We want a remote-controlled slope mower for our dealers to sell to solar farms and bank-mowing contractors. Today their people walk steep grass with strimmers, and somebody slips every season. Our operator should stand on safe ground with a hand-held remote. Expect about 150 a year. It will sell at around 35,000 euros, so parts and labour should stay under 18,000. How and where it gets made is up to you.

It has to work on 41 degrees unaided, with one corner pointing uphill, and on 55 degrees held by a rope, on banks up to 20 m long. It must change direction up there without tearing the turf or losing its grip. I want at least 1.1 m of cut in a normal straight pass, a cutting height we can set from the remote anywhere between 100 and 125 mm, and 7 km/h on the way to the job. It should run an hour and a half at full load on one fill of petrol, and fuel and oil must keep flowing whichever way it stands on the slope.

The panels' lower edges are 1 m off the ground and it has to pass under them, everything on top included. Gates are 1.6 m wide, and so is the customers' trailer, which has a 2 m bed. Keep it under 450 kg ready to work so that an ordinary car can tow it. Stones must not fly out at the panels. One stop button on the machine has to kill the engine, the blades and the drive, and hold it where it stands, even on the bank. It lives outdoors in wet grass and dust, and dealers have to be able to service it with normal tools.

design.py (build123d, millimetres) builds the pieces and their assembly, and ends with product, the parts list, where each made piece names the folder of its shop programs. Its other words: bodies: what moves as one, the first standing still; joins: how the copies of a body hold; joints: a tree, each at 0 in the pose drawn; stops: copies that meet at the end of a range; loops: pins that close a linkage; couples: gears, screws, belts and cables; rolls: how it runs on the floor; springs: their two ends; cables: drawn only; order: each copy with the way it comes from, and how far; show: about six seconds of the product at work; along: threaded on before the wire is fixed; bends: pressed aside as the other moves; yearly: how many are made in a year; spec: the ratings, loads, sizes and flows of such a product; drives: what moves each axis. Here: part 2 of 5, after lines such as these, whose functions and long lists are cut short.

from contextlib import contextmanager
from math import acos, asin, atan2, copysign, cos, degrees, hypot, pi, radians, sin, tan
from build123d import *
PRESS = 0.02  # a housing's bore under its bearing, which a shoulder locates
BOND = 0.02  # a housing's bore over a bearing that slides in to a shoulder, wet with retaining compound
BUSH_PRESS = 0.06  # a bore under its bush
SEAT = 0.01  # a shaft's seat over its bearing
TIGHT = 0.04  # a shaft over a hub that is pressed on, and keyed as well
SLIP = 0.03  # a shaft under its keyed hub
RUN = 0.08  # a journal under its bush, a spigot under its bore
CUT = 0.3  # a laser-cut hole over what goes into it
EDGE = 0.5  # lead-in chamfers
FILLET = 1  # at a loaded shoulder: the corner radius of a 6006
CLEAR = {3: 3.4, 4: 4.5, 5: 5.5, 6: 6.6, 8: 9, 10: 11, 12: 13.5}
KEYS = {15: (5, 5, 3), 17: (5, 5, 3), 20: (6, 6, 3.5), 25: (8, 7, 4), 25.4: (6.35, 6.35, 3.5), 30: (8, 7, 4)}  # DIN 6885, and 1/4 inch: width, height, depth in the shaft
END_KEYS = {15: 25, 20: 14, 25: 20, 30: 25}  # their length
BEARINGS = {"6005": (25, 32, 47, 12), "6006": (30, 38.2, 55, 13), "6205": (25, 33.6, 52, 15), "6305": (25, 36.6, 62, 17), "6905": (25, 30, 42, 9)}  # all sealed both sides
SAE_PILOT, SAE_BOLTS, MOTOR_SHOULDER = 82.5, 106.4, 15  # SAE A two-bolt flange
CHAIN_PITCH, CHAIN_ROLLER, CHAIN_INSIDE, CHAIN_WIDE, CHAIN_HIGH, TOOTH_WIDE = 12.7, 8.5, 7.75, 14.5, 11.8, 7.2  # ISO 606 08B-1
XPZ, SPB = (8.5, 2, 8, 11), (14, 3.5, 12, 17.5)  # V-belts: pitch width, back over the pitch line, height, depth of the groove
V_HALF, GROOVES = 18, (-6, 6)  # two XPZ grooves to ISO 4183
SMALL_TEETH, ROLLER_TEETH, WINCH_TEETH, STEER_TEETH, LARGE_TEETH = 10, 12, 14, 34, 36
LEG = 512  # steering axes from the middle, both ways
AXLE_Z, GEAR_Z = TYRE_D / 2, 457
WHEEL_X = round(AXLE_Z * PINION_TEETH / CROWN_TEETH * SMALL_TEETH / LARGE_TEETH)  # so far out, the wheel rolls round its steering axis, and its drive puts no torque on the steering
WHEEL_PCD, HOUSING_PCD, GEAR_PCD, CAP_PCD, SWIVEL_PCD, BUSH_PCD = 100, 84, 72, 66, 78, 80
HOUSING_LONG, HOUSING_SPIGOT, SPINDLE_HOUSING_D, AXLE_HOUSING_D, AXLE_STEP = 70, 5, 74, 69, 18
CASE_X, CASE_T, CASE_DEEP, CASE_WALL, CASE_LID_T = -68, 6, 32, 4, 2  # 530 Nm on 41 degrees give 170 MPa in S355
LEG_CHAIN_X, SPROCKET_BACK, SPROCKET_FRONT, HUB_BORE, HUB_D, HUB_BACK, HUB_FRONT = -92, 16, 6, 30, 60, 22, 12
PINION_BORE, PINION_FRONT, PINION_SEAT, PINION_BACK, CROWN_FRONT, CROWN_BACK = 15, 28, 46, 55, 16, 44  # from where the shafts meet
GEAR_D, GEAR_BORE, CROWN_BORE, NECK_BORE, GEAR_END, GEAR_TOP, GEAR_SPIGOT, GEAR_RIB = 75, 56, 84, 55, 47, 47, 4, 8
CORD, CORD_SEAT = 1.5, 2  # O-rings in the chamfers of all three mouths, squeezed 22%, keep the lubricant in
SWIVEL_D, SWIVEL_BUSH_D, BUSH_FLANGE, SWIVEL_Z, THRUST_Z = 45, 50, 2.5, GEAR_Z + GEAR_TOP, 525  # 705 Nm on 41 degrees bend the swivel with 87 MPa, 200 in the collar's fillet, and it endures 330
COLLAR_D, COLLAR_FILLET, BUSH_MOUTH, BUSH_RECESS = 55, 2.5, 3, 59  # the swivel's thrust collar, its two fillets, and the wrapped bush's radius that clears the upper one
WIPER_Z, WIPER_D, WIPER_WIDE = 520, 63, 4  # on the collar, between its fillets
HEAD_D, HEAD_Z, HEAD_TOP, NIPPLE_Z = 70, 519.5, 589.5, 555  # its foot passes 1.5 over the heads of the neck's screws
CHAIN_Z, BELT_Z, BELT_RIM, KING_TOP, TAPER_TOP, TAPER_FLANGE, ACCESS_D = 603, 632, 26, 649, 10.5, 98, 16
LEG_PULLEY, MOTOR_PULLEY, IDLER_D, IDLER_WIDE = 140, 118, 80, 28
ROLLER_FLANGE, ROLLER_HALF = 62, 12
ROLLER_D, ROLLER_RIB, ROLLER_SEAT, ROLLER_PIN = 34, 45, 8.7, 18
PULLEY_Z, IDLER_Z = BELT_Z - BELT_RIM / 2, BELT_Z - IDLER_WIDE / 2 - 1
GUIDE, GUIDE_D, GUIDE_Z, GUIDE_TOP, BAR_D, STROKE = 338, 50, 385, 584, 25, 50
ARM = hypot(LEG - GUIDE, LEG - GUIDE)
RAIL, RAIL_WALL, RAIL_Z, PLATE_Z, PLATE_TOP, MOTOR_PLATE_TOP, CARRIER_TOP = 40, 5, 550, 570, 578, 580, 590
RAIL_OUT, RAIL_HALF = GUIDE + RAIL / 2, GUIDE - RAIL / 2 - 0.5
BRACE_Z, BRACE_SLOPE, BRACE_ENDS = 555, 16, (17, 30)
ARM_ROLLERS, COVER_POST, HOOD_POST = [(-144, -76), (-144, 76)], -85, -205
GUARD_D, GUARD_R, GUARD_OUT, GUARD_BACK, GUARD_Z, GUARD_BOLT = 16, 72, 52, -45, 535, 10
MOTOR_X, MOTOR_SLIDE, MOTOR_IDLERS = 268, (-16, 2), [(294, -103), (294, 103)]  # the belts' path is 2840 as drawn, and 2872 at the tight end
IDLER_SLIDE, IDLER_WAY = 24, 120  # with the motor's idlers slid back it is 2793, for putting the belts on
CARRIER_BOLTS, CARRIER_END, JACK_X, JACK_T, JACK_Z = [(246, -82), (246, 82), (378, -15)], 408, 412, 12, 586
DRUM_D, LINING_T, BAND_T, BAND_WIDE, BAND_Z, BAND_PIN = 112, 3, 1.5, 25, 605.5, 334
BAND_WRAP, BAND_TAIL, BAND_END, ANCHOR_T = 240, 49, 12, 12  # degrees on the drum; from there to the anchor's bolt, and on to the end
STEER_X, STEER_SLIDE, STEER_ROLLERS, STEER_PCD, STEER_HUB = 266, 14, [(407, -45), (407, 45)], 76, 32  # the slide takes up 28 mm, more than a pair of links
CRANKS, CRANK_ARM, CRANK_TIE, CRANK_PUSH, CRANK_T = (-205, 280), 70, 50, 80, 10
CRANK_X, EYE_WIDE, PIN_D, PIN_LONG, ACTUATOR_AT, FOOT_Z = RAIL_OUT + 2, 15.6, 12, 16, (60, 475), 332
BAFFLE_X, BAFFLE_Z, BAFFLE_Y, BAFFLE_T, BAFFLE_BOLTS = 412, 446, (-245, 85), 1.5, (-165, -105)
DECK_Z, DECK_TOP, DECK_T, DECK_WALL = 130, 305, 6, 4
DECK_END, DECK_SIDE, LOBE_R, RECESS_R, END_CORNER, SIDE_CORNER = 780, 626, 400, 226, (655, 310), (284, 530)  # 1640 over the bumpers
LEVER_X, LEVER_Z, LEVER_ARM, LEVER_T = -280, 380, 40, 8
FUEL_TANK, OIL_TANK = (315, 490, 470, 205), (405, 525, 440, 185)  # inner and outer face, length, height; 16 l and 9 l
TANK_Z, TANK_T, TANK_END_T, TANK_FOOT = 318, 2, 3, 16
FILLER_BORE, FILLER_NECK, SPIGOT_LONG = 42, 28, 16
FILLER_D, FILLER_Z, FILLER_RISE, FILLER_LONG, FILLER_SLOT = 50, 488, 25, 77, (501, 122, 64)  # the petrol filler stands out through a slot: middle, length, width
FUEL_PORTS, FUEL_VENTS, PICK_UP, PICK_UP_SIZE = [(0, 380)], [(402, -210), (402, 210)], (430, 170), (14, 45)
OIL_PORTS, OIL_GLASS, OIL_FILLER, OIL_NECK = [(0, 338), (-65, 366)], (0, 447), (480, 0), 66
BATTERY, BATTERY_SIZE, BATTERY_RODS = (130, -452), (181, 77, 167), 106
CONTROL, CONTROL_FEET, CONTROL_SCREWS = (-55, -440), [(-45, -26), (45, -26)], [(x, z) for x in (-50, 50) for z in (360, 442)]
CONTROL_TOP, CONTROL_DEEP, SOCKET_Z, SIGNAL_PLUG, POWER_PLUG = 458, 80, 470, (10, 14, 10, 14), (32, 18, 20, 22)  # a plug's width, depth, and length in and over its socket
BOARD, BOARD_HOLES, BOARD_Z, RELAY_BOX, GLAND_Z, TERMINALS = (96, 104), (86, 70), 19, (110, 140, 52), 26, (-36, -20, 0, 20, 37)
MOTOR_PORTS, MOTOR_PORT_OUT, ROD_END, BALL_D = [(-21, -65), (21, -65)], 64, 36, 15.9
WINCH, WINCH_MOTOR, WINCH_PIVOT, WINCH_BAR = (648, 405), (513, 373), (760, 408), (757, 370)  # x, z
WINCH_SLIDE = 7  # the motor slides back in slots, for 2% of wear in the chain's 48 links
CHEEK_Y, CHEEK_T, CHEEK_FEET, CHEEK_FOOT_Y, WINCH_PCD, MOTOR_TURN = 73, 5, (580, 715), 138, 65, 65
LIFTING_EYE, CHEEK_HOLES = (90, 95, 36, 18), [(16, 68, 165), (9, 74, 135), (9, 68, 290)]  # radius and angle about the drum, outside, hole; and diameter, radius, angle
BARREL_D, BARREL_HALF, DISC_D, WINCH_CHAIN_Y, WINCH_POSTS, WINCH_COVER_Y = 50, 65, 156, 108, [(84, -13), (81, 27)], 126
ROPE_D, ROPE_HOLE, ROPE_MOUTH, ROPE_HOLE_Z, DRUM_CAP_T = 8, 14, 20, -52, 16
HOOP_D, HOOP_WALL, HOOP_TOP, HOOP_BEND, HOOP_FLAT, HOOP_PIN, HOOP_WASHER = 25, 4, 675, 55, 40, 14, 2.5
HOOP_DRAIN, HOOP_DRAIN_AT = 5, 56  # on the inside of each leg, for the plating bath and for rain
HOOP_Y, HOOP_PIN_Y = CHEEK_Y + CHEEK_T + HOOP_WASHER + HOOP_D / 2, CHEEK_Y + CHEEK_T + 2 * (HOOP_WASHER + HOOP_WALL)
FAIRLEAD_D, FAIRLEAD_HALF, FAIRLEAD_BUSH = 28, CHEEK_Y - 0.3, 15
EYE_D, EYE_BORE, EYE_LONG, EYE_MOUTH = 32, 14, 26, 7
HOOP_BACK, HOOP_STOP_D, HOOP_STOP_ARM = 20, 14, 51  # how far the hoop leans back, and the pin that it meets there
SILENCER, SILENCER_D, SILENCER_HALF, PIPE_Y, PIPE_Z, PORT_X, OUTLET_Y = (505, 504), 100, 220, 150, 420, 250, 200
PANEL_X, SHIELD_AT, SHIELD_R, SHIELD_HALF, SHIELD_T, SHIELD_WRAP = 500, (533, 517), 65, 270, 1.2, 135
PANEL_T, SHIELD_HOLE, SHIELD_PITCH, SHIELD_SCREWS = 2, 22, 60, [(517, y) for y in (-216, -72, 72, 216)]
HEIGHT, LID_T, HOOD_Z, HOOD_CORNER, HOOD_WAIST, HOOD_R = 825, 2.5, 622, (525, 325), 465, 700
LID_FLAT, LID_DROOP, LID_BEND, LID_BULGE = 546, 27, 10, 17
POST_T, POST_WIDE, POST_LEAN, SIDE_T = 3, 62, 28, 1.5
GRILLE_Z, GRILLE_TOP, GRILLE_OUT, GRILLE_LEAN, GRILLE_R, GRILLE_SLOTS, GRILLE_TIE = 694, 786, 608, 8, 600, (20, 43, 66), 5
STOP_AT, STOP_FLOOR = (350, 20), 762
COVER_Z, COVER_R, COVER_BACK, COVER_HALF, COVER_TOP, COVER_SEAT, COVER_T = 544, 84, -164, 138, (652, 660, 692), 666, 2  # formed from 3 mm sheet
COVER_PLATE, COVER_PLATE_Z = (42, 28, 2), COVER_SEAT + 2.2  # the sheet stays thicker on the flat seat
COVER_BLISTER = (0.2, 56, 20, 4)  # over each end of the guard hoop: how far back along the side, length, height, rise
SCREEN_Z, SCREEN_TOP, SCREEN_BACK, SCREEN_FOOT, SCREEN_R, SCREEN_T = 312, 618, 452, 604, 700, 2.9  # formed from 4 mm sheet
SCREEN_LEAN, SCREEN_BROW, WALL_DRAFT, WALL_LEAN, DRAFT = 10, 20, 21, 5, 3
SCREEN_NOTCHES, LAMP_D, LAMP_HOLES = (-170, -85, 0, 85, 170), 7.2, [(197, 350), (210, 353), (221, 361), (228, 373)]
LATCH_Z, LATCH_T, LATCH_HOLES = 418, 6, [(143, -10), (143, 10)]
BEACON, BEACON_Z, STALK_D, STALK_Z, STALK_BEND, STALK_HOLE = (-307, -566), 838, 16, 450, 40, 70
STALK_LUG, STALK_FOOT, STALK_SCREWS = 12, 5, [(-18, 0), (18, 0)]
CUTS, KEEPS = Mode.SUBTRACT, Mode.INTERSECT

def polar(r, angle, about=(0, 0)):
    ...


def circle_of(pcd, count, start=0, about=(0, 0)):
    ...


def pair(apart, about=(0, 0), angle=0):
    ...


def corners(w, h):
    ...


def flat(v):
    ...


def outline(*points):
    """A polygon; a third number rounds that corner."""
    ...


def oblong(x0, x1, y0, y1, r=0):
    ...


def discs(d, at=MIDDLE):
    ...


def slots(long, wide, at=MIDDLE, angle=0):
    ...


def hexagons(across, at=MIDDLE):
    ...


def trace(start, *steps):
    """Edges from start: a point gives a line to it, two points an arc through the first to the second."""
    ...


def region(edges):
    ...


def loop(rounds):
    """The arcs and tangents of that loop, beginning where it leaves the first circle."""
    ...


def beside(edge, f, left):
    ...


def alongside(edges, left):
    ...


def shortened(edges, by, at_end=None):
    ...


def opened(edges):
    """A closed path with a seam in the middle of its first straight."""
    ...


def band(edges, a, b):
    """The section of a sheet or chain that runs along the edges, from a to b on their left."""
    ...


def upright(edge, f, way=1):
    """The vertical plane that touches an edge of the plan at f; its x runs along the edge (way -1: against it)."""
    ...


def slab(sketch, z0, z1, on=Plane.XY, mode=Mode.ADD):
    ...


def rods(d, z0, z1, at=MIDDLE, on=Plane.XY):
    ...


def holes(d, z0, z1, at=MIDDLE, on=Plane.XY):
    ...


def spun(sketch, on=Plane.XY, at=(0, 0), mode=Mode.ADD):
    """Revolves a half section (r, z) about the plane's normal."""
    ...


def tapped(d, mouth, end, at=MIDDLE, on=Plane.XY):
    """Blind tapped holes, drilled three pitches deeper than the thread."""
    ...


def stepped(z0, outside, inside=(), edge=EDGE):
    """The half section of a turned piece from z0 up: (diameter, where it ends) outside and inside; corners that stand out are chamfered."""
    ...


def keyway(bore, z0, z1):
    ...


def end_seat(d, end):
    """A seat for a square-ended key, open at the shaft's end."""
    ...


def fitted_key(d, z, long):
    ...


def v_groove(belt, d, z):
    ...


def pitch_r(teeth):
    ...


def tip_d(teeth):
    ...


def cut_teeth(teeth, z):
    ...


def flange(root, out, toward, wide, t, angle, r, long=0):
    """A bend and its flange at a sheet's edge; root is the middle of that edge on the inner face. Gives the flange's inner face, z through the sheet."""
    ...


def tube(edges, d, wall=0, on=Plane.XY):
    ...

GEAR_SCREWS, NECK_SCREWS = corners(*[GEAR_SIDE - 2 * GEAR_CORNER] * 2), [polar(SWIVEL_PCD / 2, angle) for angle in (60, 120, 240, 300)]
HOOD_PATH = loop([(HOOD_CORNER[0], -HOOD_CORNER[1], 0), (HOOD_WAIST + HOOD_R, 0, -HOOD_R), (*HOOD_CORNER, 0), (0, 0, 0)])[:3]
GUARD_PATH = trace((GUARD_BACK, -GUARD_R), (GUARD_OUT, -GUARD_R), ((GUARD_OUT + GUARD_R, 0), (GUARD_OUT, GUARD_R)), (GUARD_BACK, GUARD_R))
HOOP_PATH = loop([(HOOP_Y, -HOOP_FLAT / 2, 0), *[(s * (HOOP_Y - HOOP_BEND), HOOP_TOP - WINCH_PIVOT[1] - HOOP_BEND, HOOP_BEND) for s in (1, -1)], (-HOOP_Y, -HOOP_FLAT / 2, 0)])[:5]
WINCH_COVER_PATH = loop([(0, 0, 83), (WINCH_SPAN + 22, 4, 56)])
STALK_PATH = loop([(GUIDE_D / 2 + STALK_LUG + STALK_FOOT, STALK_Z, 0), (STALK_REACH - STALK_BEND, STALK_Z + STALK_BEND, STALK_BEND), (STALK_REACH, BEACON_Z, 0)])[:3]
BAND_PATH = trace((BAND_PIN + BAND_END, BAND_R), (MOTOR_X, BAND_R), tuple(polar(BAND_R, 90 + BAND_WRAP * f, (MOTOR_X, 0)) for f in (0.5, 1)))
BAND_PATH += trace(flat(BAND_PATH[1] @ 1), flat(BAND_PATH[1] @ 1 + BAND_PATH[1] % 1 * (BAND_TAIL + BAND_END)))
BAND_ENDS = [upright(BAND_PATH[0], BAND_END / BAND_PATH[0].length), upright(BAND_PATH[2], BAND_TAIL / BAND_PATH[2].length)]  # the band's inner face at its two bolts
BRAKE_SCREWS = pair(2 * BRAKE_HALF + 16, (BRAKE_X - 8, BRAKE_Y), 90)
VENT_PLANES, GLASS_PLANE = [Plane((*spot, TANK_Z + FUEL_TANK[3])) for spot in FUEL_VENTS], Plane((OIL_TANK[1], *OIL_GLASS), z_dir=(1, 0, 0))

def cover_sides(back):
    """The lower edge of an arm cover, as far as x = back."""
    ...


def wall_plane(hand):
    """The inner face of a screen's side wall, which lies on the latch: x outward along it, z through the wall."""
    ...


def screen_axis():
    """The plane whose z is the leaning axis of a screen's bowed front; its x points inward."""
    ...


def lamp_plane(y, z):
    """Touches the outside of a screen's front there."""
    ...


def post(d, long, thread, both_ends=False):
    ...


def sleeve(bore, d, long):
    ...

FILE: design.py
def make_swivel_tube():
    """Its nose carries the leg pulley's bearing, so that the belts do not bend the king shaft."""
    seat, foot, top = GEAR_Z + PINION_BACK, SWIVEL_Z + 8, PULLEY_Z + 13
    with BuildPart() as part:
        spun(stepped(SWIVEL_Z - GEAR_SPIGOT, [(NECK_BORE - RUN, SWIVEL_Z), (89, foot), (COLLAR_D, THRUST_Z), (SWIVEL_D - RUN, PULLEY_Z - 4), (36, PULLEY_Z), (30 + SEAT, top)],
                     [(42 + BOND, seat), (34, seat + 1), (25, top)]))
        for d, z in ((COLLAR_D, foot), (SWIVEL_D - RUN, THRUST_Z)):
            fillet(part.edges().filter_by(GeomType.CIRCLE).sort_by_distance((d / 2, 0, z))[0], COLLAR_FILLET)
        holes(CLEAR[6], SWIVEL_Z, foot, NECK_SCREWS)
    return part.part


def make_king_shaft():
    low, top = GEAR_Z + PINION_FRONT + 0.5, KING_TOP - 0.5
    with BuildPart() as part:
        spun(stepped(low, [(PINION_BORE + SEAT, GEAR_Z + PINION_BACK), (24, PULLEY_Z + 14), (20 - SLIP, top)]))
        tapped(6, low, low + 15)
        tapped(8, top, top - 20)
        end_seat(PINION_BORE, low)
        end_seat(20, top)
    return part.part


def make_axle():
    """Sprocket and wheel hub are pressed on; their fits alone carry 350 and 590 Nm. Across 41 degrees 270 Nm bend it with 102 MPa, 200 in the collar's fillets, and it endures 330"""
    end, shoulder, hub, tip = LEG_CHAIN_X - SPROCKET_FRONT + 0.5, CASE_X + HOUSING_LONG, WHEEL_X - HUB_BACK, WHEEL_X + HUB_FRONT - 0.5
    with BuildPart() as part:
        spun(stepped(end, [(25 + SEAT, CASE_X + AXLE_STEP), (30 + SEAT, shoulder), (38, hub), (HUB_BORE + TIGHT, tip)]))
        fillet([e for e in part.edges().filter_by(GeomType.CIRCLE).filter_by_position(Axis.Z, shoulder - EDGE, hub + EDGE) if e.radius < 16], FILLET)
        tapped(8, end, end + 20)
        tapped(10, tip, tip - 25)
        end_seat(25, end)
        end_seat(HUB_BORE, tip)
    return part.part


def make_axle_spacer():
    """Between the inner rings of the axle's two bearings"""
    low, top = BEARINGS["6205"][3] - HOUSING_SPIGOT, HOUSING_LONG - BEARINGS["6006"][3]
    with BuildPart() as part:
        spun(stepped(low, [(32, low + 2), (37, top)], [(25.5, AXLE_STEP - 2), (30.5, top)]))
    return part.part


def make_wheel_hub():
    with BuildPart() as part:
        spun(stepped(-HUB_BACK, [(HUB_D, -14), (124, 0), (HUB_D, HUB_FRONT)], [(HUB_BORE, HUB_FRONT)], FILLET + 0.2))
        keyway(HUB_BORE, -HUB_BACK, HUB_FRONT)
        holes(10, -14, 0, circle_of(WHEEL_PCD, 4, 45))
    return part.part


def sprocket(teeth, bore, z0, below, above):
    """Teeth about z = 0, between the hub's steps"""
    with BuildPart() as part:
        spun(stepped(z0, [*below, (tip_d(teeth), TOOTH_WIDE / 2), above], [(bore, above[1])]))
        cut_teeth(teeth, 0)
        keyway(round(bore), z0, above[1])
    return part.part


def make_small_sprocket():
    with BuildPart() as part:
        add(sprocket(SMALL_TEETH, 20, -STEER_HUB, [(36, -TOOTH_WIDE / 2)], (29, SPROCKET_FRONT)))
        spun(oblong(14.5, 18, -9, -TOOTH_WIDE / 2), mode=CUTS)  # room for the chain's plates
    return part.part


def make_large_sprocket():
    return sprocket(LARGE_TEETH, 25 + SEAT - TIGHT, -SPROCKET_BACK, [(56, -TOOTH_WIDE / 2)], (56, SPROCKET_FRONT))


def make_winch_sprocket():
    return sprocket(WINCH_TEETH, 25, -20, [(40, -TOOTH_WIDE / 2)], (40, SPROCKET_FRONT))


def make_steering_sprocket():
    low, top = HEAD_TOP + BUSH_FLANGE + 0.2 - CHAIN_Z, TOOTH_WIDE / 2
    with BuildPart() as part:
        spun(stepped(low, [(TAPER_FLANGE, -top), (tip_d(STEER_TEETH), top)]))
        spun(outline((0, low), (taper_r(low), low), (taper_r(top), top), (0, top)), mode=CUTS)
        cut_teeth(STEER_TEETH, 0)
        holes(8, low, top, pair(BUSH_PCD, angle=90))
    return part.part


def taper_r(z):
    return 26.5 + z / 32  # taper 1 in 16, oiled (friction 0.08), on a dry bore (0.15): two M8 screws at 23 Nm hold 370 Nm, and the drive gives 255 at most


def make_leg_pulley():
    """The taper bush's screws and their key pass through its holes, so that a wheel is aligned with chain and belts on"""
    low, top = -BELT_RIM / 2, KING_TOP - BELT_Z
    with BuildPart() as part:
        spun(stepped(low, [(LEG_PULLEY + 2 * XPZ[1], -low), (44, top)], [(55 - PRESS, low + 13), (48, low + 14), (20, top)]))
        for z in GROOVES:
            v_groove(XPZ, LEG_PULLEY, z)
        keyway(20, low, top)
        holes(ACCESS_D, low, -low, circle_of(BUSH_PCD, 4))
    return part.part


# ---------------------------------------------------------------- wheel frame


def make_guide_tube():
    with BuildPart() as part:
        spun(stepped(GUIDE_Z, [(GUIDE_D, GUIDE_TOP)], [(32 - BUSH_PRESS, GUIDE_Z + 30), (30, GUIDE_TOP - 30), (32 - BUSH_PRESS, GUIDE_TOP)]))
    return part.part


def make_steering_head():
    with BuildPart() as part:
        spun(stepped(HEAD_Z, [(HEAD_D, HEAD_TOP)], [(WIPER_D, WIPER_Z + WIPER_WIDE), (BUSH_RECESS, THRUST_Z + BUSH_FLANGE), (SWIVEL_BUSH_D - BUSH_PRESS, HEAD_TOP)]))
        holes(6, 20, HEAD_D, [(0, NIPPLE_Z)], Plane.YZ)
    return part.part


def box_section(wall):
    return oblong(-RAIL / 2, RAIL / 2, -RAIL / 2, RAIL / 2) - oblong(wall - RAIL / 2, RAIL / 2 - wall, wall - RAIL / 2, RAIL / 2 - wall)


def make_frame_rail():
    with BuildPart() as part:
        slab(box_section(RAIL_WALL), -RAIL_HALF, RAIL_HALF, Plane.YZ)
        holes(GUIDE_D, -RAIL, RAIL, pair(2 * GUIDE))
    return part.part


def make_lift_rail():
    with BuildPart() as part:
        add(make_frame_rail())
        holes(14, -RAIL, RAIL, [(-y, 0) for y in CRANKS], Plane.XZ)
        holes(CLEAR[6], -RAIL, RAIL, [(-y, 0) for y in BAFFLE_BOLTS])
    return part.part


def make_rail_sleeve():
    """Keeps a crank's bolt from crushing the rail"""
    return sleeve(8.2, 14 - 2 * RUN, RAIL)


def make_arm_brace():
    """Along x from the steering axis inward; both ends are mitred and coped to their upright tubes."""
    level = Plane.XY.rotated((0, BRACE_SLOPE, 0))
    with BuildPart() as part:
        slab(box_section(RAIL_WALL), -2 * ARM, 0, Plane.YZ)
        slab(oblong(BRACE_ENDS[0] - ARM, -BRACE_ENDS[1], -RAIL, RAIL), -ARM, ARM, level, KEEPS)
        holes(HEAD_D, -ARM, ARM, on=level)
        holes(GUIDE_D, -ARM, ARM, [(-ARM, 0)], level)
    return part.part


def make_arm_plate():
    """Closes the arm cover from below and keeps it from turning"""
    x, y = beside(cover_sides(COVER_BACK)[2], 0.84, 15)
    with BuildPart() as part:
        slab(region(loop([(0, 0, COVER_R - 5), (x, y, 10), (-ARM, 0, 35), (x, -y, 10)])), PLATE_Z, PLATE_TOP)
        holes(HEAD_D + CUT, PLATE_Z, PLATE_TOP)
        holes(GUIDE_D + CUT, PLATE_Z, PLATE_TOP, [(-ARM, 0)])
        holes(CLEAR[10], PLATE_Z, PLATE_TOP, ARM_ROLLERS)
    return part.part


def make_guard_plate():
    top, half = GUARD_Z - GUARD_D / 2, GUARD_R + 11
    with BuildPart() as part:
        slab(outline((-15, -half, 6), (35, -half, 6), (50, 0, 60), (35, half, 6), (-15, half, 6)), top - 6, top)
        slab(slots(2 * HEAD_D, HEAD_D, [(-HEAD_D / 2, 0)]), top - 6, top, mode=CUTS)
        holes(CLEAR[6], top - 6, top, pair(2 * GUARD_R, (GUARD_BOLT, 0), 90))
    return part.part


def make_guard_hoop():
    with BuildPart() as part:
        tube(GUARD_PATH, GUARD_D)
        holes(6, -GUARD_D, GUARD_D, pair(2 * GUARD_R, (GUARD_BOLT, 0), 90))
    return part.part


def make_motor_plate():
    """A fork round the motor, on which the carrier and the two idlers slide"""
    back, end, (x, y) = CARRIER_BOLTS[0][0] - 16, JACK_X + JACK_T, polar(IDLER_SLIDE, IDLER_WAY, MOTOR_IDLERS[1])
    side = [(end, 40, 10), (RAIL_OUT, y + 22, 10), (x - 16, y + 22, 20), (back, 101, 10), (back, 68, 3), (MOTOR_X + 14, 68, 15), (RAIL_OUT - RAIL, 32, 15)]
    with BuildPart() as part:
        slab(outline(*side, *[(x, -y, r) for x, y, r in side[::-1]]), PLATE_Z, MOTOR_PLATE_TOP)
        holes(CLEAR[10], PLATE_Z, MOTOR_PLATE_TOP, CARRIER_BOLTS)
        for spot, way in zip(MOTOR_IDLERS, (-IDLER_WAY, IDLER_WAY)):
            slab(slots(CLEAR[10] + IDLER_SLIDE, CLEAR[10], [polar(IDLER_SLIDE / 2, way, spot)], way), PLATE_Z, MOTOR_PLATE_TOP, mode=CUTS)
    return part.part


def make_motor_carrier():
    """Motor, brake cylinder and band anchor stand on it, so that the band's pull stays within it; a jack screw slides it to tighten the belts"""
    slide, shift, (x, y) = MOTOR_SLIDE[1] - MOTOR_SLIDE[0], -sum(MOTOR_SLIDE) / 2, CARRIER_BOLTS[1]
    side = [(x + 40, y, 10), (x + 24, y + 15, 10), (x - 17, y + 15, 10), (MOTOR_X - 58, 25, 20)]
    with BuildPart() as part:
        slab(outline((CARRIER_END, -40, 10), (CARRIER_END, y + 14, 8), (RAIL_OUT - 4, y + 14, 8), (GUIDE, y, 8), *side, *[(x, -y, r) for x, y, r in side[::-1]], (RAIL_OUT, -y, 10)), MOTOR_PLATE_TOP, CARRIER_TOP)
        slab(slots(CLEAR[10] + slide, CLEAR[10], [(x + shift, y) for x, y in CARRIER_BOLTS]), MOTOR_PLATE_TOP, CARRIER_TOP, mode=CUTS)
        for d, spots in ((SAE_PILOT + CUT, [(MOTOR_X, 0)]), (12, pair(SAE_BOLTS, (MOTOR_X, 0), 90)), (8, BRAKE_SCREWS)):
            holes(d, MOTOR_PLATE_TOP, CARRIER_TOP, spots)
    return part.part


def make_band_anchor():
    with BuildPart() as part:
        slab(outline((-16, CARRIER_TOP), (16, CARRIER_TOP), (12, BAND_Z + BAND_WIDE / 2, 4), (-12, BAND_Z + BAND_WIDE / 2, 4)), -ANCHOR_T, 0)
        holes(8, -ANCHOR_T, 0, [(0, BAND_Z)])
    return part.part


def make_jack_lug():
    with BuildPart() as part:
        slab(outline((-20, MOTOR_PLATE_TOP), (20, MOTOR_PLATE_TOP), (14, JACK_Z + 9, 5), (-14, JACK_Z + 9, 5)), 0, JACK_T)
        holes(8, 0, JACK_T, [(0, JACK_Z)])
    return part.part


def make_idler_spacer():
    return sleeve(10.5, 32, IDLER_Z - MOTOR_PLATE_TOP)


def make_steering_plate():
    middle, back = (STEER_X - STEER_SLIDE / 2, 0), STEER_X - STEER_SLIDE - 24
    with BuildPart() as part:
        slab(region(loop([(back, 45, 20), (back, -45, 20), (GUIDE, -85, 12), (*STEER_ROLLERS[0], 30), (*STEER_ROLLERS[1], 30), (GUIDE, 85, 12)])), PLATE_Z, PLATE_TOP)
        slab(slots(38 + STEER_SLIDE, 38, [middle]), PLATE_Z, PLATE_TOP, mode=CUTS)  # the motor slides to tighten the chain
        slab(slots(CLEAR[8] + STEER_SLIDE + 2, CLEAR[8], circle_of(STEER_PCD, 4, 45, middle)), PLATE_Z, PLATE_TOP, mode=CUTS)
        holes(CLEAR[10], PLATE_Z, PLATE_TOP, STEER_ROLLERS)
    return part.part


def make_cover_post():
    return post(16, COVER_SEAT - PLATE_TOP, 6)


def make_hood_pillar():
    return post(16, HEIGHT - LID_T - PLATE_TOP, 8)


def make_latch():
    with BuildPart() as part:
        slab(outline((GUIDE_D / 2, -14), (110, -14), (125, -20), (155, -20, 5), (155, 20, 5), (125, 20), (110, 14), (GUIDE_D / 2, 14)), -LATCH_T, 0)
        holes(5, -LATCH_T, 0, LATCH_HOLES)
    return part.part


def make_roller_post():
    with BuildPart() as part:
        spun(stepped(PLATE_TOP, [(36, CHAIN_Z - ROLLER_HALF - 0.2), (ROLLER_PIN - RUN, IDLER_Z)], [(10.5, IDLER_Z)]))
    return part.part


def roller_blank():
    top, half, rim = IDLER_Z - 0.3 - CHAIN_Z, CHAIN_WIDE / 2 + 1.5, ROLLER_FLANGE / 2 + 1
    side = [(rim, half + 0.75), (ROLLER_D / 2, half), (ROLLER_D / 2, TOOTH_WIDE / 2), (ROLLER_RIB / 2, TOOTH_WIDE / 2)]
    with BuildPart() as part:
        spun(stepped(-ROLLER_HALF, [(ROLLER_FLANGE, ROLLER_HALF), (26, top)], [(ROLLER_PIN + 2 - BUSH_PRESS, top)]))
        spun(outline(*side, *[(r, -z) for r, z in side[::-1]]), mode=CUTS)
    return part.part


def make_chain_roller():
    """The chain's rollers lie in seats in the middle rib, at 32 MPa rated and 41 at most, and its plates run free. The seats are cut through the lower flange"""
    with BuildPart() as part:
        add(roller_blank())
        holes(ROLLER_SEAT, -ROLLER_HALF, TOOTH_WIDE / 2 + EDGE, circle_of(2 * pitch_r(ROLLER_TEETH), ROLLER_TEETH, 180 / ROLLER_TEETH))
    return part.part


def make_motor_pulley():
    """With the brake drum under the grooves"""
    seat = MOTOR_PLATE_TOP + MOTOR_SHOULDER - BELT_Z
    with BuildPart() as part:
        spun(stepped(BAND_Z - BAND_WIDE / 2 - 0.5 - BELT_Z, [(DRUM_D, -BELT_RIM / 2), (MOTOR_PULLEY + 2 * XPZ[1], BELT_RIM / 2)], [(36, seat), (25, seat + 26), (80, BELT_RIM / 2)]))
        for z in GROOVES:
            v_groove(XPZ, MOTOR_PULLEY, z)
        keyway(25, seat, 0)
    return part.part


def make_brake_band():
    """Pulled with 2.5 kN it presses the lining with 1.8 MPa. The weaker way it holds 89 Nm dry (friction 0.24) and 65 Nm damp (0.15); the lower side on 41 degrees asks 47 Nm"""
    with BuildPart() as part:
        slab(band(BAND_PATH, 0, -BAND_T), BAND_Z - BAND_WIDE / 2, BAND_Z + BAND_WIDE / 2)
        for end in BAND_ENDS:
            holes(8.4, -1, BAND_T + 1, [(0, BAND_Z)], end)
    return part.part


def make_lift_crank():
    with BuildPart() as part:
        slab(region(loop([(0, 0, 17), (-CRANK_ARM, 0, 11), (-34, -34, -18), (0, -CRANK_PUSH, 11)])), 0, CRANK_T)
        holes(16, 0, CRANK_T)
        holes(8, 0, CRANK_T, [(-CRANK_ARM, 0), (0, -CRANK_TIE), (0, -CRANK_PUSH)])
    return part.part


def make_crank_sleeve():
    with BuildPart() as part:
        spun(stepped(0, [(27, 1.9), (16 - RUN, CRANK_T + 2.2)], [(8.2, CRANK_T + 2.2)], 0.3))
    return part.part


def make_actuator_lug():
    with BuildPart() as part:
        slab(region(loop([(0, 0, 14), (26, RAIL_Z + 8 - ACTUATOR_AT[1], 4), (-26, RAIL_Z + 8 - ACTUATOR_AT[1], 4)])), 0, CRANK_T)
        holes(8.2, 0, CRANK_T)
    return part.part


def make_actuator_sleeve():
    """An actuator's eye turns on it; its M8 bolt keeps it seated up to 39 Nm, and a jolt of 3 g gives 21"""
    with BuildPart() as part:
        spun(stepped(0, [(PIN_D - RUN, PIN_LONG)], [(8.2, PIN_LONG)], 0.2))
    return part.part


def make_heat_baffle():
    """Hangs from the lift rail, between the actuator and the exhaust"""
    (y0, y1), t, r, tab = BAFFLE_Y, BAFFLE_T, 2, sum(BAFFLE_BOLTS) / 2
    with BuildPart() as part:
        slab(oblong(y0, y1, BAFFLE_Z + r, PLATE_Z - 12) + oblong(tab - 60, tab + 60, BAFFLE_Z + r, PLATE_Z - r), BAFFLE_X, BAFFLE_X + t, Plane.YZ)
        flange((BAFFLE_X, (y0 + y1) / 2, BAFFLE_Z + r), (0, 0, -1), (-1, 0, 0), y1 - y0, t, 90, r, 65)
        flange((BAFFLE_X, tab, PLATE_Z - r), (0, 0, 1), (-1, 0, 0), 120, t, 90, r, BAFFLE_X - GUIDE + 12)
        holes(CLEAR[6], PLATE_Z, PLATE_Z + t, [(GUIDE, y) for y in BAFFLE_BOLTS])
    return part.part


def make_pump_lever():
    """One on the pump, one on its servo"""
    with BuildPart() as part:
        slab(region(loop([(0, 0, 14), (0, LEVER_ARM, 9)])), 0, LEVER_T)
        slab(oblong(-6.1, 6.1, -6.1, 6.1), 0, LEVER_T, mode=CUTS)
        holes(8, 0, LEVER_T, [(0, LEVER_ARM)])
    return part.part


# ---------------------------------------------------------------- tanks and electrics


def tank_floor(tank, ports):
    """The floor and the inner wall."""
    near, far, long, high = tank
    with BuildPart() as part:
        slab(oblong(near + 2 * TANK_T, far - TANK_T, -long / 2, long / 2), TANK_Z, TANK_Z + TANK_T)
        flange((near + 2 * TANK_T, 0, TANK_Z + TANK_T), (-1, 0, 0), (0, 0, 1), long, TANK_T, 90, TANK_T, high - 3 * TANK_T)
        holes(22 + CUT, near, near + TANK_T, ports, Plane.YZ)
    return part.part


def tank_roof(tank, filler, spigots):
    """The roof and the outer wall; filler and spigots lie on the outside, at the middle of their holes."""
    near, far, long, high = tank
    top = TANK_Z + high
    with BuildPart() as part:
        slab(oblong(near, far - 2 * TANK_T, -long / 2, long / 2), top - TANK_T, top)
        flange((far - 2 * TANK_T, 0, top - TANK_T), (1, 0, 0), (0, 0, -1), long, TANK_T, 90, TANK_T, high - 2 * TANK_T)
        holes(FILLER_BORE + CUT, -TANK_T, 0, on=filler)
        for plane in spigots:
            holes(22 + CUT, -TANK_T, 0, on=plane)
    return part.part


def tank_end(tank):
    """With its foot; y runs outward from the tank."""
    near, far, _, high = tank
    wide, root = far - near, DECK_TOP + 2 * TANK_END_T + 1
    with BuildPart() as part:
        slab(oblong(-wide / 2, wide / 2, root, TANK_Z + high), 0, -TANK_END_T, Plane.XZ)
        flange((0, TANK_END_T, root), (0, 0, -1), (0, 1, 0), wide, TANK_END_T, 90, TANK_END_T + 1, TANK_FOOT + 6)
        holes(CLEAR[6], DECK_TOP, root, pair(wide - 60, (0, TANK_END_T + TANK_FOOT)))
    return part.part

def make_fuel_tank_floor():
    return tank_floor(FUEL_TANK, FUEL_PORTS)


def make_fuel_tank_roof():
    return tank_roof(FUEL_TANK, Plane((FUEL_TANK[1], 0, FILLER_Z), z_dir=(1, 0, 0)), VENT_PLANES)


def make_fuel_tank_end():
    return tank_end(FUEL_TANK)


def make_oil_tank_floor():
    return tank_floor(OIL_TANK, OIL_PORTS)


def make_oil_tank_roof():
    return tank_roof(OIL_TANK, Plane((*OIL_FILLER, TANK_Z + OIL_TANK[3])), [GLASS_PLANE])


def make_oil_tank_end():
    return tank_end(OIL_TANK)


def make_filler_pipe():
    """Along x; its foot is mitred to the tank's wall."""
    with BuildPart() as part:
        slab(discs(FILLER_D) - discs(FILLER_BORE), -FILLER_D, FILLER_LONG, Plane.YZ)
        split(bisect_by=Plane.YZ.rotated((0, FILLER_RISE, 0)))
    return part.part


def filler_neck(long):
    with BuildPart() as part:
        spun(stepped(-TANK_T, [(FILLER_BORE - RUN, 0), (48, long)], [(34, long - 14), (36, long)]))  # M36 x 2
    return part.part


def make_filler_neck():
    return filler_neck(FILLER_NECK)


def make_oil_filler_neck():
    return filler_neck(OIL_NECK)


def make_tank_spigot():
    with BuildPart() as part:
        spun(stepped(-TANK_T, [(22, 0), (27, SPIGOT_LONG)], [(16.5, 3), (18, SPIGOT_LONG)]))  # M18 x 1.5
    return part.part


def make_battery_seat():
    x, y = (BATTERY_SIZE[0] + CUT) / 2, (BATTERY_SIZE[1] + CUT) / 2
    with BuildPart() as part:
        slab(oblong(-x - 10, x + 10, -y - 10, y + 10, 10) - oblong(-x, x, -y, y, 4), 0, DECK_T)
    return part.part


def make_battery_bar():
    with BuildPart() as part:
        slab(slots(BATTERY_RODS + 30, 30, angle=90), 0, 4)
        holes(CLEAR[6], 0, 4, pair(BATTERY_RODS, angle=90))
    return part.part


def make_control_bracket():
    with BuildPart() as part:
        slab(outline((-70, DECK_TOP + 7), (70, DECK_TOP + 7), (70, CONTROL_TOP, 6), (-70, CONTROL_TOP, 6)), 0, -3, Plane.XZ)
        flange((0, 0, DECK_TOP + 7), (0, 0, -1), (0, -1, 0), 140, 3, 90, 4, 36)
        holes(CLEAR[6], DECK_TOP, DECK_TOP + 3, CONTROL_FEET)
        holes(CLEAR[5], 0, -3, CONTROL_SCREWS, Plane.XZ)
    return part.part


def make_relay_board():
    with BuildPart() as part:
        slab(oblong(-BOARD[0] / 2, BOARD[0] / 2, -BOARD[1] / 2, BOARD[1] / 2), 0, 1.6)
        holes(3.2, 0, 1.6, corners(*BOARD_HOLES))
    return part.part


# ---------------------------------------------------------------- winch


def cheek(hand, *rear):
    """A side plate with its foot bent outward; hand is the side of the drum that it stands on."""
    root, y0, y1 = DECK_TOP + CHEEK_T + 6, -hand * CHEEK_Y, -hand * (CHEEK_Y + CHEEK_T)
    x0, x1, eye = CHEEK_FEET[0] - 20, CHEEK_FEET[1] + 20, [polar(*LIFTING_EYE[:2], WINCH)]
    with BuildPart() as part:
        slab(region(loop([(x0, root, 0), (x1, root, 0), (x1, root + 22, 0), (*WINCH_BAR, 17), (*WINCH_PIVOT, 25), (*WINCH, 88), *rear])), y0, y1, Plane.XZ)
        rods(LIFTING_EYE[2], y0, y1, eye, Plane.XZ)
        holes(LIFTING_EYE[3], y0, y1, eye, Plane.XZ)
        flange(((x0 + x1) / 2, -y1, root), (0, 0, -1), (0, hand, 0), x1 - x0, CHEEK_T, 90, 6, CHEEK_FOOT_Y + 8 - CHEEK_Y - CHEEK_T)
        holes(CLEAR[8], DECK_TOP, root, [(x, hand * CHEEK_FOOT_Y) for x in CHEEK_FEET])
        holes(CLEAR[8], y0, y1, [WINCH_BAR], Plane.XZ)
        holes(HOOP_PIN + CUT, y0, y1, [WINCH_PIVOT], Plane.XZ)
        holes(52 + CUT, y0, y1, [WINCH], Plane.XZ)
        holes(5, y0, y1, circle_of(WINCH_PCD, 6, 0, WINCH), Plane.XZ)
        if hand > 0:
            middle = WINCH_MOTOR[0] - WINCH_SLIDE / 2, WINCH_MOTOR[1]
            for d, spots in ((SAE_PILOT + CUT, [middle]), (CLEAR[12], pair(SAE_BOLTS, middle, 90 + MOTOR_TURN))):
                slab(slots(d + WINCH_SLIDE, d, spots), y0, y1, Plane.XZ, CUTS)
        else:
            for d, r, angle in CHEEK_HOLES:
                holes(d, y0, y1, [polar(r, angle, WINCH)], Plane.XZ)
    return part.part


def make_near_cheek():
    """Notched round the motor's tail."""
    return cheek(-1, (546, 436, 10), (*WINCH_MOTOR, -51), (545, 322, 0), (CHEEK_FEET[0] - 20, 322, 0))


def make_motor_cheek():
    back = WINCH_MOTOR[0] - WINCH_SLIDE, WINCH_MOTOR[1]
    return cheek(1, (*SHIELD_AT, -SHIELD_R - 6), (*polar(SAE_BOLTS / 2, 90 + MOTOR_TURN, back), 18), (*back, 52), (CHEEK_FEET[0] - 20, back[1] - 52, 0))


def make_drum_shaft():
    """z runs toward the chain. The rope is reeved through the cross hole and its own spliced eye, so that it holds with no turn left on the barrel."""
    seat, end, r = CHEEK_Y + 12, WINCH_CHAIN_Y + SPROCKET_FRONT - 0.5, (BARREL_D - 1) / 2
    with BuildPart() as part:
        spun(stepped(-seat, [(25 + SEAT, -CHEEK_Y), (32, -BARREL_HALF), (BARREL_D - 1, BARREL_HALF), (32, CHEEK_Y), (25 + SEAT, end)]))
        tapped(8, end, end - 20)
        end_seat(25, end)
        side = [(0, r + 1), (ROPE_MOUTH / 2 + 1, r + 1), (ROPE_HOLE / 2, r - (ROPE_MOUTH - ROPE_HOLE) / 2)]
        spun(outline(*side, *[(x, -z) for x, z in side[::-1]]), Plane.XZ, (0, ROPE_HOLE_Z), CUTS)
    return part.part


def make_drum_disc():
    with BuildPart() as part:
        rods(DISC_D, 0, 4)
        holes(32 + CUT, 0, 4)
    return part.part


def make_drum_bearing_cap():
    with BuildPart() as part:
        spun(stepped(0, [(52, CHEEK_T), (76, DRUM_CAP_T)], [(47 - PRESS, 12), (36, DRUM_CAP_T)]))
        holes(CLEAR[5], CHEEK_T, DRUM_CAP_T, circle_of(WINCH_PCD, 6))
    return part.part


def make_drum_spacer():
    return sleeve(25.5, 31, WINCH_CHAIN_Y - SPROCKET_BACK - CHEEK_Y - 12)


def make_winch_bar():
    with BuildPart() as part:
        slab(discs(16) - discs(9), -CHEEK_Y, CHEEK_Y)
    return part.part


def make_rope_roller():
    """The rope runs over it toward the hoop's eye; the winch's full pull bends it with 95 MPa."""
    with BuildPart() as part:
        seat = HOOP_PIN + 2 - PRESS
        spun(stepped(-FAIRLEAD_HALF, [(FAIRLEAD_D, FAIRLEAD_HALF)], [(seat, FAIRLEAD_BUSH - FAIRLEAD_HALF), (HOOP_PIN + 0.5, FAIRLEAD_HALF - FAIRLEAD_BUSH), (seat, FAIRLEAD_HALF)]))
    return part.part


def make_hoop_pin():
    """Carries the roller and the hoop, with 210 MPa at the winch's full pull"""
    return post(HOOP_PIN - RUN, 2 * HOOP_PIN_Y - 1, 8, True)


def make_rope_hoop():
    """It swings into line with the rope. The 4.4 kN that the relief valve allows on the first layer, 30 degrees to one side, bend it with 239 MPa."""
    half, thick, wide, round_again = HOOP_FLAT / 2, 2 * HOOP_WALL, pi * (HOOP_D - HOOP_WALL) / 2 + HOOP_WALL, HOOP_FLAT / 2 + 1.2 * HOOP_D
    with BuildPart() as part:
        tube(shortened(HOOP_PATH, half + round_again), HOOP_D, HOOP_WALL)
        for hand in (1, -1):  # the ends are pressed flat toward the cheeks
            pressed = slots(wide, thick, [(hand * (HOOP_Y - (HOOP_D - thick) / 2), 0)], 90)
            slab(pressed, -half, half, Plane.XZ)
            loft([Plane.XZ.offset(-half) * pressed, Plane.XZ.offset(-round_again) * discs(HOOP_D, [(hand * HOOP_Y, 0)])], ruled=True)
        holes(HOOP_PIN, -2 * HOOP_Y, 2 * HOOP_Y, on=Plane.YZ)
        holes(HOOP_DRAIN, -HOOP_Y, HOOP_Y, [(HOOP_DRAIN_AT, 0)], Plane.YZ)
    return part.part


def make_hoop_stop():
    """The parked hoop leans on it; a rope under load pulls the hoop forward, off it"""
    with BuildPart() as part:
        spun(stepped(0, [(HOOP_STOP_D, 18)]))
    return part.part


def make_rope_eye():
    """A ferrule with two bell mouths, in line with the hoop's legs."""
    r, half = EYE_BORE / 2, EYE_LONG / 2
    with BuildPart() as part:
        spun(outline((r, -half, EYE_MOUTH), (EYE_D / 2, -half), (EYE_D / 2, half), (r, half, EYE_MOUTH)))
        chamfer(part.edges().filter_by(GeomType.CIRCLE).group_by(SortBy.RADIUS)[-1], EDGE)
    return part.part


def make_winch_cover_post():
    return post(12, WINCH_COVER_Y - CHEEK_Y - CHEEK_T, 5)


def make_winch_cover_rim():
    """Steel, as it lies under the silencer; z runs outward from the cheek."""
    with BuildPart() as part:
        slab(band(opened(WINCH_COVER_PATH), 0, COVER_T), 3, WINCH_COVER_Y - CHEEK_Y - CHEEK_T)
    return part.part


def make_winch_cover():
    with BuildPart() as part:
        slab(region(WINCH_COVER_PATH), 0, COVER_T)
        holes(CLEAR[5], 0, COVER_T, WINCH_POSTS)
    return part.part


# ---------------------------------------------------------------- hood, covers and screens


def lid_crease():
    """Where a side of the hood meets the crease of a corner: the distance along the side from that corner, and half the crease's length."""
    side, diagonal = HOOD_PATH[2], Vector(polar(1, 45))
    along = ((side @ 1).dot(diagonal) - LID_FLAT) / (side % 1).dot(diagonal)
    return along, abs((side @ 1 - side % 1 * along).cross(diagonal).Z)


def make_hood_lid():
    along, half = lid_crease()
    corner = Vector(HOOD_CORNER).rotate(Axis.Z, -45)
    run = (corner.X - LID_FLAT - LID_BEND * sin(radians(LID_DROOP))) / cos(radians(LID_DROOP))
    sides = [[e.rotate(Axis.Z, 90 * k) for e in shortened(HOOD_PATH, along)] for k in range(4)]
    with BuildPart() as part:
        slab(region([e for k in range(4) for e in (Edge.make_line(sides[k - 1][-1] @ 1, sides[k][0] @ 0), *sides[k])]), HEIGHT - LID_T, HEIGHT)
        for angle in range(45, 360, 90):
            tip = flange((*polar(LID_FLAT, angle), HEIGHT - LID_T), polar(1, angle), (0, 0, -1), 2 * half, LID_T, LID_DROOP, LID_BEND)
            slab(region(trace((0, -half), (run, corner.Y), ((run + LID_BULGE, 0), (run, -corner.Y)), (0, half), (0, -half))), 0, LID_T, tip)
        slab(slots(130, 56, [STOP_AT], 90), HEIGHT - LID_T, HEIGHT, mode=CUTS)
        holes(CLEAR[8], HEIGHT - LID_T, HEIGHT, circle_of(2 * (hypot(LEG, LEG) + HOOD_POST), 4, 45))
    return part.part


def make_hood_post():
    """Carries the end of a side panel under the lid's sloping corner."""
    along, _ = lid_crease()
    top, reach = HEIGHT - LID_T, Vector(HOOD_CORNER).dot(Vector(polar(1, 45))) - LID_FLAT
    out, z = polar(LID_BEND, 90 - LID_DROOP, (0, top - LID_BEND))
    slope = [(along * (1 - out / reach), z), (0, z - (reach - out) * tan(radians(LID_DROOP)))]
    with BuildPart() as part:
        slab(outline((POST_LEAN, HOOD_Z, 3), (POST_LEAN + POST_WIDE, HOOD_Z), (along + 14, top), (along, top), *slope), -POST_T / 2, POST_T / 2)
    return part.part


def make_hood_side():
    along, _ = lid_crease()
    top, long = HEIGHT - LID_T, HOOD_PATH[0].length
    with BuildPart() as part:
        slab(band(HOOD_PATH[1:2], POST_T, POST_T + SIDE_T), HOOD_Z, top)
        end = outline((POST_LEAN + 35, HOOD_Z), (long, HOOD_Z), (long, top), (along, top), (38, top - 20))
        slab(end, -POST_T, -POST_T - SIDE_T, upright(HOOD_PATH[0], 0))
        slab(end, POST_T, POST_T + SIDE_T, upright(HOOD_PATH[2], 1, -1))
    return part.part


GRILLE_HIGH = (GRILLE_TOP - GRILLE_Z) / cos(radians(GRILLE_LEAN))
GRILLE_PLACE = Rot(0, 0, 45) * Pos(GRILLE_OUT, 0, GRILLE_TOP) * Rot(0, GRILLE_LEAN, 0) * Pos(0, 0, -GRILLE_HIGH)


def make_grille():
    """Rolled between two flat ends, which meet the posts."""
    centre, sweep_half = (-GRILLE_R, 0), 10
    arc = trace(polar(GRILLE_R, -sweep_half, centre), ((0, 0), polar(GRILLE_R, sweep_half, centre)))
    wing, post_face = upright(arc[0], 0, -1), upright(HOOD_PATH[2], 1).offset(-POST_T)
    gap = lambda x, z: post_face.to_local_coords((GRILLE_PLACE * Pos(wing.from_local_coords((x, z)))).position).Z
    reach = lambda z: gap(0, z) / (gap(0, z) - gap(1, z))
    with BuildPart() as part:
        slab(band(arc, 0, SIDE_T), 0, GRILLE_HIGH)
        end = outline((0, 0), (reach(0), 0), (reach(GRILLE_HIGH), GRILLE_HIGH), (0, GRILLE_HIGH))
        slab(end, 0, SIDE_T, wing)
        slab(end, 0, -SIDE_T, upright(arc[0], 1))
        for z in GRILLE_SLOTS:
            for angles in ((-sweep_half - 1, -GRILLE_TIE - 0.5), (-GRILLE_TIE, GRILLE_TIE), (GRILLE_TIE + 0.5, sweep_half + 1)):
                slab(outline(centre, *[polar(GRILLE_R + 50, angle, centre) for angle in angles]), z - 6, z + 6, mode=CUTS)
    return part.part


def make_stop_bracket():
    """Stands on the frame, so that the hood lifts off free of any cable"""
    with BuildPart() as part:
        slab(outline((-40, -35), (35, -35, 5), (35, 35, 5), (-40, 35)), -5, 0)
        flange((-40, 0, -5), (-1, 0, 0), (0, 0, -1), 70, 5, 90, 7, STOP_FLOOR - PLATE_Z - 12)
        holes(CLEAR[5], -5, 0, pair(40, angle=90))
        holes(18, -5, 0)
    return part.part


def arm_cover_body(inset, past=0):
    """A wedge with a round nose, under a roof that rises toward the hood; it runs on past the trimmed end."""
    sides = cover_sides(COVER_BACK - 40)
    nose, middle, root = (z - inset for z in COVER_TOP)
    roof = Edge.make_three_point_arc((COVER_R, nose), (0, middle), (COVER_BACK, root))
    far = flat(roof @ 1 + roof % 1 * 60)
    with BuildPart() as part:
        plans = [(alongside(sides, inset + (z - COVER_Z) * tan(radians(DRAFT))), z) for z in (COVER_Z - past, far[1] + 5)]
        loft([Pos(0, 0, z) * region([*e, Edge.make_line(e[-1] @ 1, e[0] @ 0)]) for e, z in plans], ruled=True)
        slab(region([roof, *trace((COVER_BACK, root), far, (far[0], HEIGHT), (COVER_R, HEIGHT), (COVER_R, nose))]), -2 * COVER_HALF, 2 * COVER_HALF, Plane.XZ, CUTS)
        fillet([e for e in part.edges() if e.bounding_box().min.Z > COVER_Z + 50 and e.bounding_box().size.X > 5], 9 - inset)
        back, long, tall, rise = COVER_BLISTER
        for edge, f in ((cover_sides(COVER_BACK)[0], 1 - back), (cover_sides(COVER_BACK)[2], back)):
            wall = Plane(Location(upright(edge, f)) * Pos(0, COVER_Z) * Rot(-DRAFT, 0, 0))
            grown = [(out - inset, rise - out - 0.41 * inset) for out in (-1, rise)]
            loft([wall.offset(out) * oblong(-long / 2 - by, long / 2 + by, -past - 5, tall + by, 3) for out, by in grown], ruled=True)
        split(bisect_by=Plane.XY.offset(COVER_Z - past))
        seat, r = COVER_SEAT if inset else COVER_PLATE_Z, COVER_PLATE[0] / 2 + 2 + 0.41 * inset
        spun(outline((0, seat), (r, seat, 4 + inset), (r + 20, seat + 20), (0, seat + 20)), at=(COVER_POST, 0), mode=CUTS)
    return part.part


def make_arm_cover():
    with BuildPart() as part:
        add(arm_cover_body(0))
        add(arm_cover_body(COVER_T, 1), mode=CUTS)
        split(bisect_by=Plane.YZ.offset(COVER_BACK))
        holes(CLEAR[6], COVER_SEAT - 1, HEIGHT, [(COVER_POST, 0)])
    return part.part


def make_cover_plate():
    long, wide, thick = COVER_PLATE
    with BuildPart() as part:
        slab(region(loop([(long / 2 - 4, 0, 4), (0, wide / 2 - 8, 8), (4 - long / 2, 0, 4), (0, 8 - wide / 2, 8)])), 0, thick)
        holes(CLEAR[6], 0, thick)
    return part.part


def screen_body(inset, past=0):
    """A bowed, leaning front between two drafted walls, under a sloping brow; it runs on below the trimmed edge."""
    brow = Plane(Pos(SCREEN_BACK, 0, SCREEN_TOP) * Rot(0, SCREEN_BROW, 0))
    with BuildPart() as part:
        rods(2 * (SCREEN_R - inset), -HEIGHT, HEIGHT, on=screen_axis())
        split(bisect_by=Plane.YZ.offset(SCREEN_BACK - past))
        split(bisect_by=Plane.XY.offset(SCREEN_Z - 30))
        for plane in (brow, wall_plane(1).offset(SCREEN_T), wall_plane(-1).offset(SCREEN_T)):
            split(bisect_by=plane.offset(-inset), keep=Keep.BOTTOM)
        fillet([e for e in part.edges() if e.center().X > SCREEN_BACK + 5 and e.center().Z > SCREEN_Z], 16 - inset)
    return part.part


def make_screen():
    with BuildPart() as part:
        add(screen_body(0))
        add(screen_body(SCREEN_T, 1), mode=CUTS)
        split(bisect_by=Plane.XY.offset(SCREEN_Z))
        slab(slots(50, 18, [(y, SCREEN_Z) for y in SCREEN_NOTCHES]), SCREEN_BACK, DECK_END, Plane.YZ, CUTS)
        for hand in (1, -1):
            holes(CLEAR[6], -1, SCREEN_T + 1, LATCH_HOLES, wall_plane(hand))
    return part.part


def make_tank_screen():
    """The filler rises and falls in its slot with the deck."""
    z, long, wide = FILLER_SLOT
    with BuildPart() as part:
        add(make_screen())
        slab(slots(long, wide, [(0, z)], 90), SCREEN_BACK, DECK_END, Plane.YZ, CUTS)
    return part.part


def make_front_screen():
    """With the holes of the four signal lamps."""
    with BuildPart() as part:
        add(make_screen())
        for spot in LAMP_HOLES:
            holes(LAMP_D, -SCREEN_T - 1, 1, on=lamp_plane(*spot))
    return part.part


def make_exhaust_panel():
    """A frame round the silencer, with a ledge for the shield."""
    t, r, low, top = PANEL_T, 3, SCREEN_Z, 604
    inner, ledge = PANEL_X - t, SHIELD_AT[1] + SHIELD_R - SHIELD_T
    wall = wall_plane(1).offset(-r)
    half = lambda z: wall.origin.Y - (wall.z_dir.X * (inner - r - wall.origin.X) + wall.z_dir.Z * (z - wall.origin.Z)) / wall.z_dir.Y
    with BuildPart() as part:
        side = [(222, low), (half(low), low), (half(top), top)], [(246, ledge + r), (246, 440), (222, 400)]
        right = side[1] + side[0]
        slab(outline(*right, *[(-y, z) for y, z in right[::-1]]), inner, PANEL_X, Plane.YZ)
        for hand in (1, -1):
            a, b = Vector(inner, hand * half(low), low), Vector(inner, hand * half(top - 30), top - 30)
            flange((a + b) / 2, (b - a).cross(Vector(hand, 0, 0)).normalized(), (-1, 0, 0), (b - a).length, t, degrees(acos(wall.z_dir.X)), r, 42)
            holes(CLEAR[6], -1, t + 1, LATCH_HOLES, wall_plane(hand))
        flange((inner, 0, top), (0, 0, 1), (-1, 0, 0), 2 * half(top) - 10, t, 90 - SCREEN_BROW, r, 36)
        flange((PANEL_X, 0, ledge + r), (0, 0, -1), (1, 0, 0), 480, t, 90, r, 25)
        holes(CLEAR[5], ledge - t, ledge, SHIELD_SCREWS)
    return part.part


def make_exhaust_shield():
    """Its opening runs down through the lower edge, as the outlet sinks with the deck."""
    top, end = SHIELD_AT[1] + SHIELD_R, 90 - SHIELD_WRAP
    lip = polar(SHIELD_R, end, SHIELD_AT)
    path = trace((PANEL_X + 6, top), (SHIELD_AT[0], top), (polar(SHIELD_R, 0, SHIELD_AT), lip), polar(4, end - 90, lip))
    facing = lambda angle: Plane((SHIELD_AT[0], 0, SHIELD_AT[1]), x_dir=(0, 1, 0), z_dir=(cos(radians(angle)), 0, sin(radians(angle))))
    with BuildPart() as part:
        slab(band(path, 0, -SHIELD_T), -SHIELD_HALF, SHIELD_HALF, Plane.XZ)
        for row in range(6):
            ys = [(k - 4 + row % 2 / 2) * SHIELD_PITCH for k in range(9 - row % 2)]
            holes(SHIELD_HOLE, SHIELD_R / 2, 2 * SHIELD_R, [(y, 0) for y in ys if row < 3 or abs(y - OUTLET_Y) > 48], facing(77 - 21 * row))
        slab(slots(140, 60, [(OUTLET_Y, SILENCER[1] - STROKE)], 90), SHIELD_AT[0], SHIELD_AT[0] + 2 * SHIELD_R, Plane.YZ, CUTS)
        holes(CLEAR[5], top - SHIELD_T, top, SHIELD_SCREWS)
    return part.part


def make_beacon_stalk():
    with BuildPart() as part:
        tube(STALK_PATH, STALK_D, 2, Plane.XZ)
        holes(6.5, STALK_Z - STALK_D, STALK_Z, [(GUIDE_D / 2 + STALK_HOLE, 0)])  # for the lead
    return part.part


def stalk_pad(thick, hole):
    with BuildPart() as part:
        slab(oblong(-27, 27, -12, 12, 4), 0, thick)
        holes(hole, 0, thick, STALK_SCREWS)
    return part.part


def make_stalk_lug():
    return stalk_pad(STALK_LUG, 6)


def make_stalk_foot():
    return stalk_pad(STALK_FOOT, CLEAR[6])


def make_beacon_plate():
    with BuildPart() as part:
        rods(80, 0, 3)
        holes(7, 0, 3)
        holes(CLEAR[5], 0, 3, pair(50))
    return part.part


# ---------------------------------------------------------------- standard parts

CAP_HEADS = {3: (5.5, 2.5), 4: (7, 3), 5: (8.5, 4), 6: (10, 5), 8: (13, 6), 10: (16, 8), 12: (18, 10)}
BUTTON_HEADS = {5: (9.5, 2.75, 3), 6: (10.5, 3.3, 4), 8: (14, 4.4, 5), 10: (17.5, 5.5, 6)}
HEX_HEADS = {6: (10, 4), 8: (13, 5.3), 9.525: (14.3, 6), 10: (16, 6.4), 11.11: (15.9, 7.1), 12: (18, 7.5)}
LOCK_NUTS = {5: (8, 4.7, 6.2), 6: (10, 5.2, 7), 8: (13, 6.8, 9.2), 10: (16, 8.4, 11.4), 12: (18, 10.8, 14.4)}


def cap_screw(d, long):
    head, key = CAP_HEADS[d]
    with BuildPart() as part:
        spun(stepped(-long, [(d, 0), (head, d)], edge=0))
        slab(hexagons(key), 0.45 * d, d, mode=CUTS)
    return part.part


def button_screw(d, long):
    head, high, key = BUTTON_HEADS[d]
    with BuildPart() as part:
        spun(outline((0, -long), (d / 2, -long), (d / 2, 0), (head / 2, 0), (head / 2, 0.28 * high), (0.62 * key, high), (0, high)))
        slab(hexagons(key), 0.4 * high, high, mode=CUTS)
    return part.part


def hex_bolt(d, long):
    with BuildPart() as part:
        rods(d, -long, 0)
        slab(hexagons(HEX_HEADS[d][0]), 0, HEX_HEADS[d][1])
    return part.part


def plain_nut(d):
    with BuildPart() as part:
        slab(hexagons(LOCK_NUTS[d][0]) - discs(d), 0, LOCK_NUTS[d][1])
    return part.part


def lock_nut(d):
    across, high, top = LOCK_NUTS[d]
    with BuildPart() as part:
        slab(hexagons(across), 0, high)
        rods(0.9 * across, high, top)
        holes(d, 0, top)
    return part.part


def ring(bore, d, high):
    with BuildPart() as part:
        slab(discs(d) - discs(bore), 0, high)
    return part.part


def o_ring(bore):
    """As it lies in the chamfer of a mouth at z = 0."""
    inset = CORD_SEAT * (1 - 0.5**0.5)
    with BuildPart() as part:
        with Locations((0, 0, -inset)):
            Torus(bore / 2 + inset, CORD / 2)
    return part.part


def threaded_rod(d, long):
    with BuildPart() as part:
        rods(d, -long, 0)
    return part.part


def set_screw(d, long):
    with BuildPart() as part:
        spun(stepped(-long, [(d, 0)]))
        slab(hexagons(d / 2), -d / 2, 0, mode=CUTS)
    return part.part


def inner_ring(size, corner=0):
    bore, split_d, _, wide = BEARINGS[size]
    with BuildPart() as part:
        add(ring(bore, split_d, wide))
        if corner:
            chamfer(part.edges().filter_by(GeomType.CIRCLE).group_by(SortBy.RADIUS)[0], corner)
    return part.part


def outer_ring(size):
    _, split_d, d, wide = BEARINGS[size]
    return ring(split_d + 0.2, d, wide)


def parallel_key(d, long):
    with BuildPart() as part:
        fitted_key(d, 0, long)
    return part.part


def end_key(d):
    w, h, deep = KEYS[d]
    with BuildPart() as part:
        slab(oblong(d / 2 - deep, d / 2 - deep + h, -w / 2, w / 2), 0, END_KEYS[d])
    return part.part


def flanged_bush(bore, d, collar, long, mouth=0, thick=2):
    with BuildPart() as part:
        spun(stepped(thick - long, [(d, 0), (collar, thick)], [(bore, thick)], 0))
        if mouth:
            fillet(part.edges().group_by(Axis.Z)[-1].sort_by(SortBy.RADIUS)[0], mouth)
    return part.part


def make_grommet():
    with BuildPart() as part:
        spun(outline((3.1, -5), (6, -5), (8, -2), (8, 0), (7, 0), (7, DECK_T), (9, DECK_T), (9, DECK_T + 3), (3.1, DECK_T + 3)))
    return part.part


def make_lead_bush():
    with BuildPart() as part:
        spun(stepped(-2, [(10, 0), (6.5, 2.5)], [(3.1, 2.5)], 0))
    return part.part


def make_rod_end():
    with BuildPart() as part:
        rods(24, -4.5, 4.5)
        rods(8, 8, 14, on=Plane.YZ)
        rods(12.5, 14, ROD_END, on=Plane.YZ)
        Sphere(BALL_D / 2 + 0.05, mode=CUTS)
        holes(8, ROD_END - 18, ROD_END, on=Plane.YZ)
    return part.part
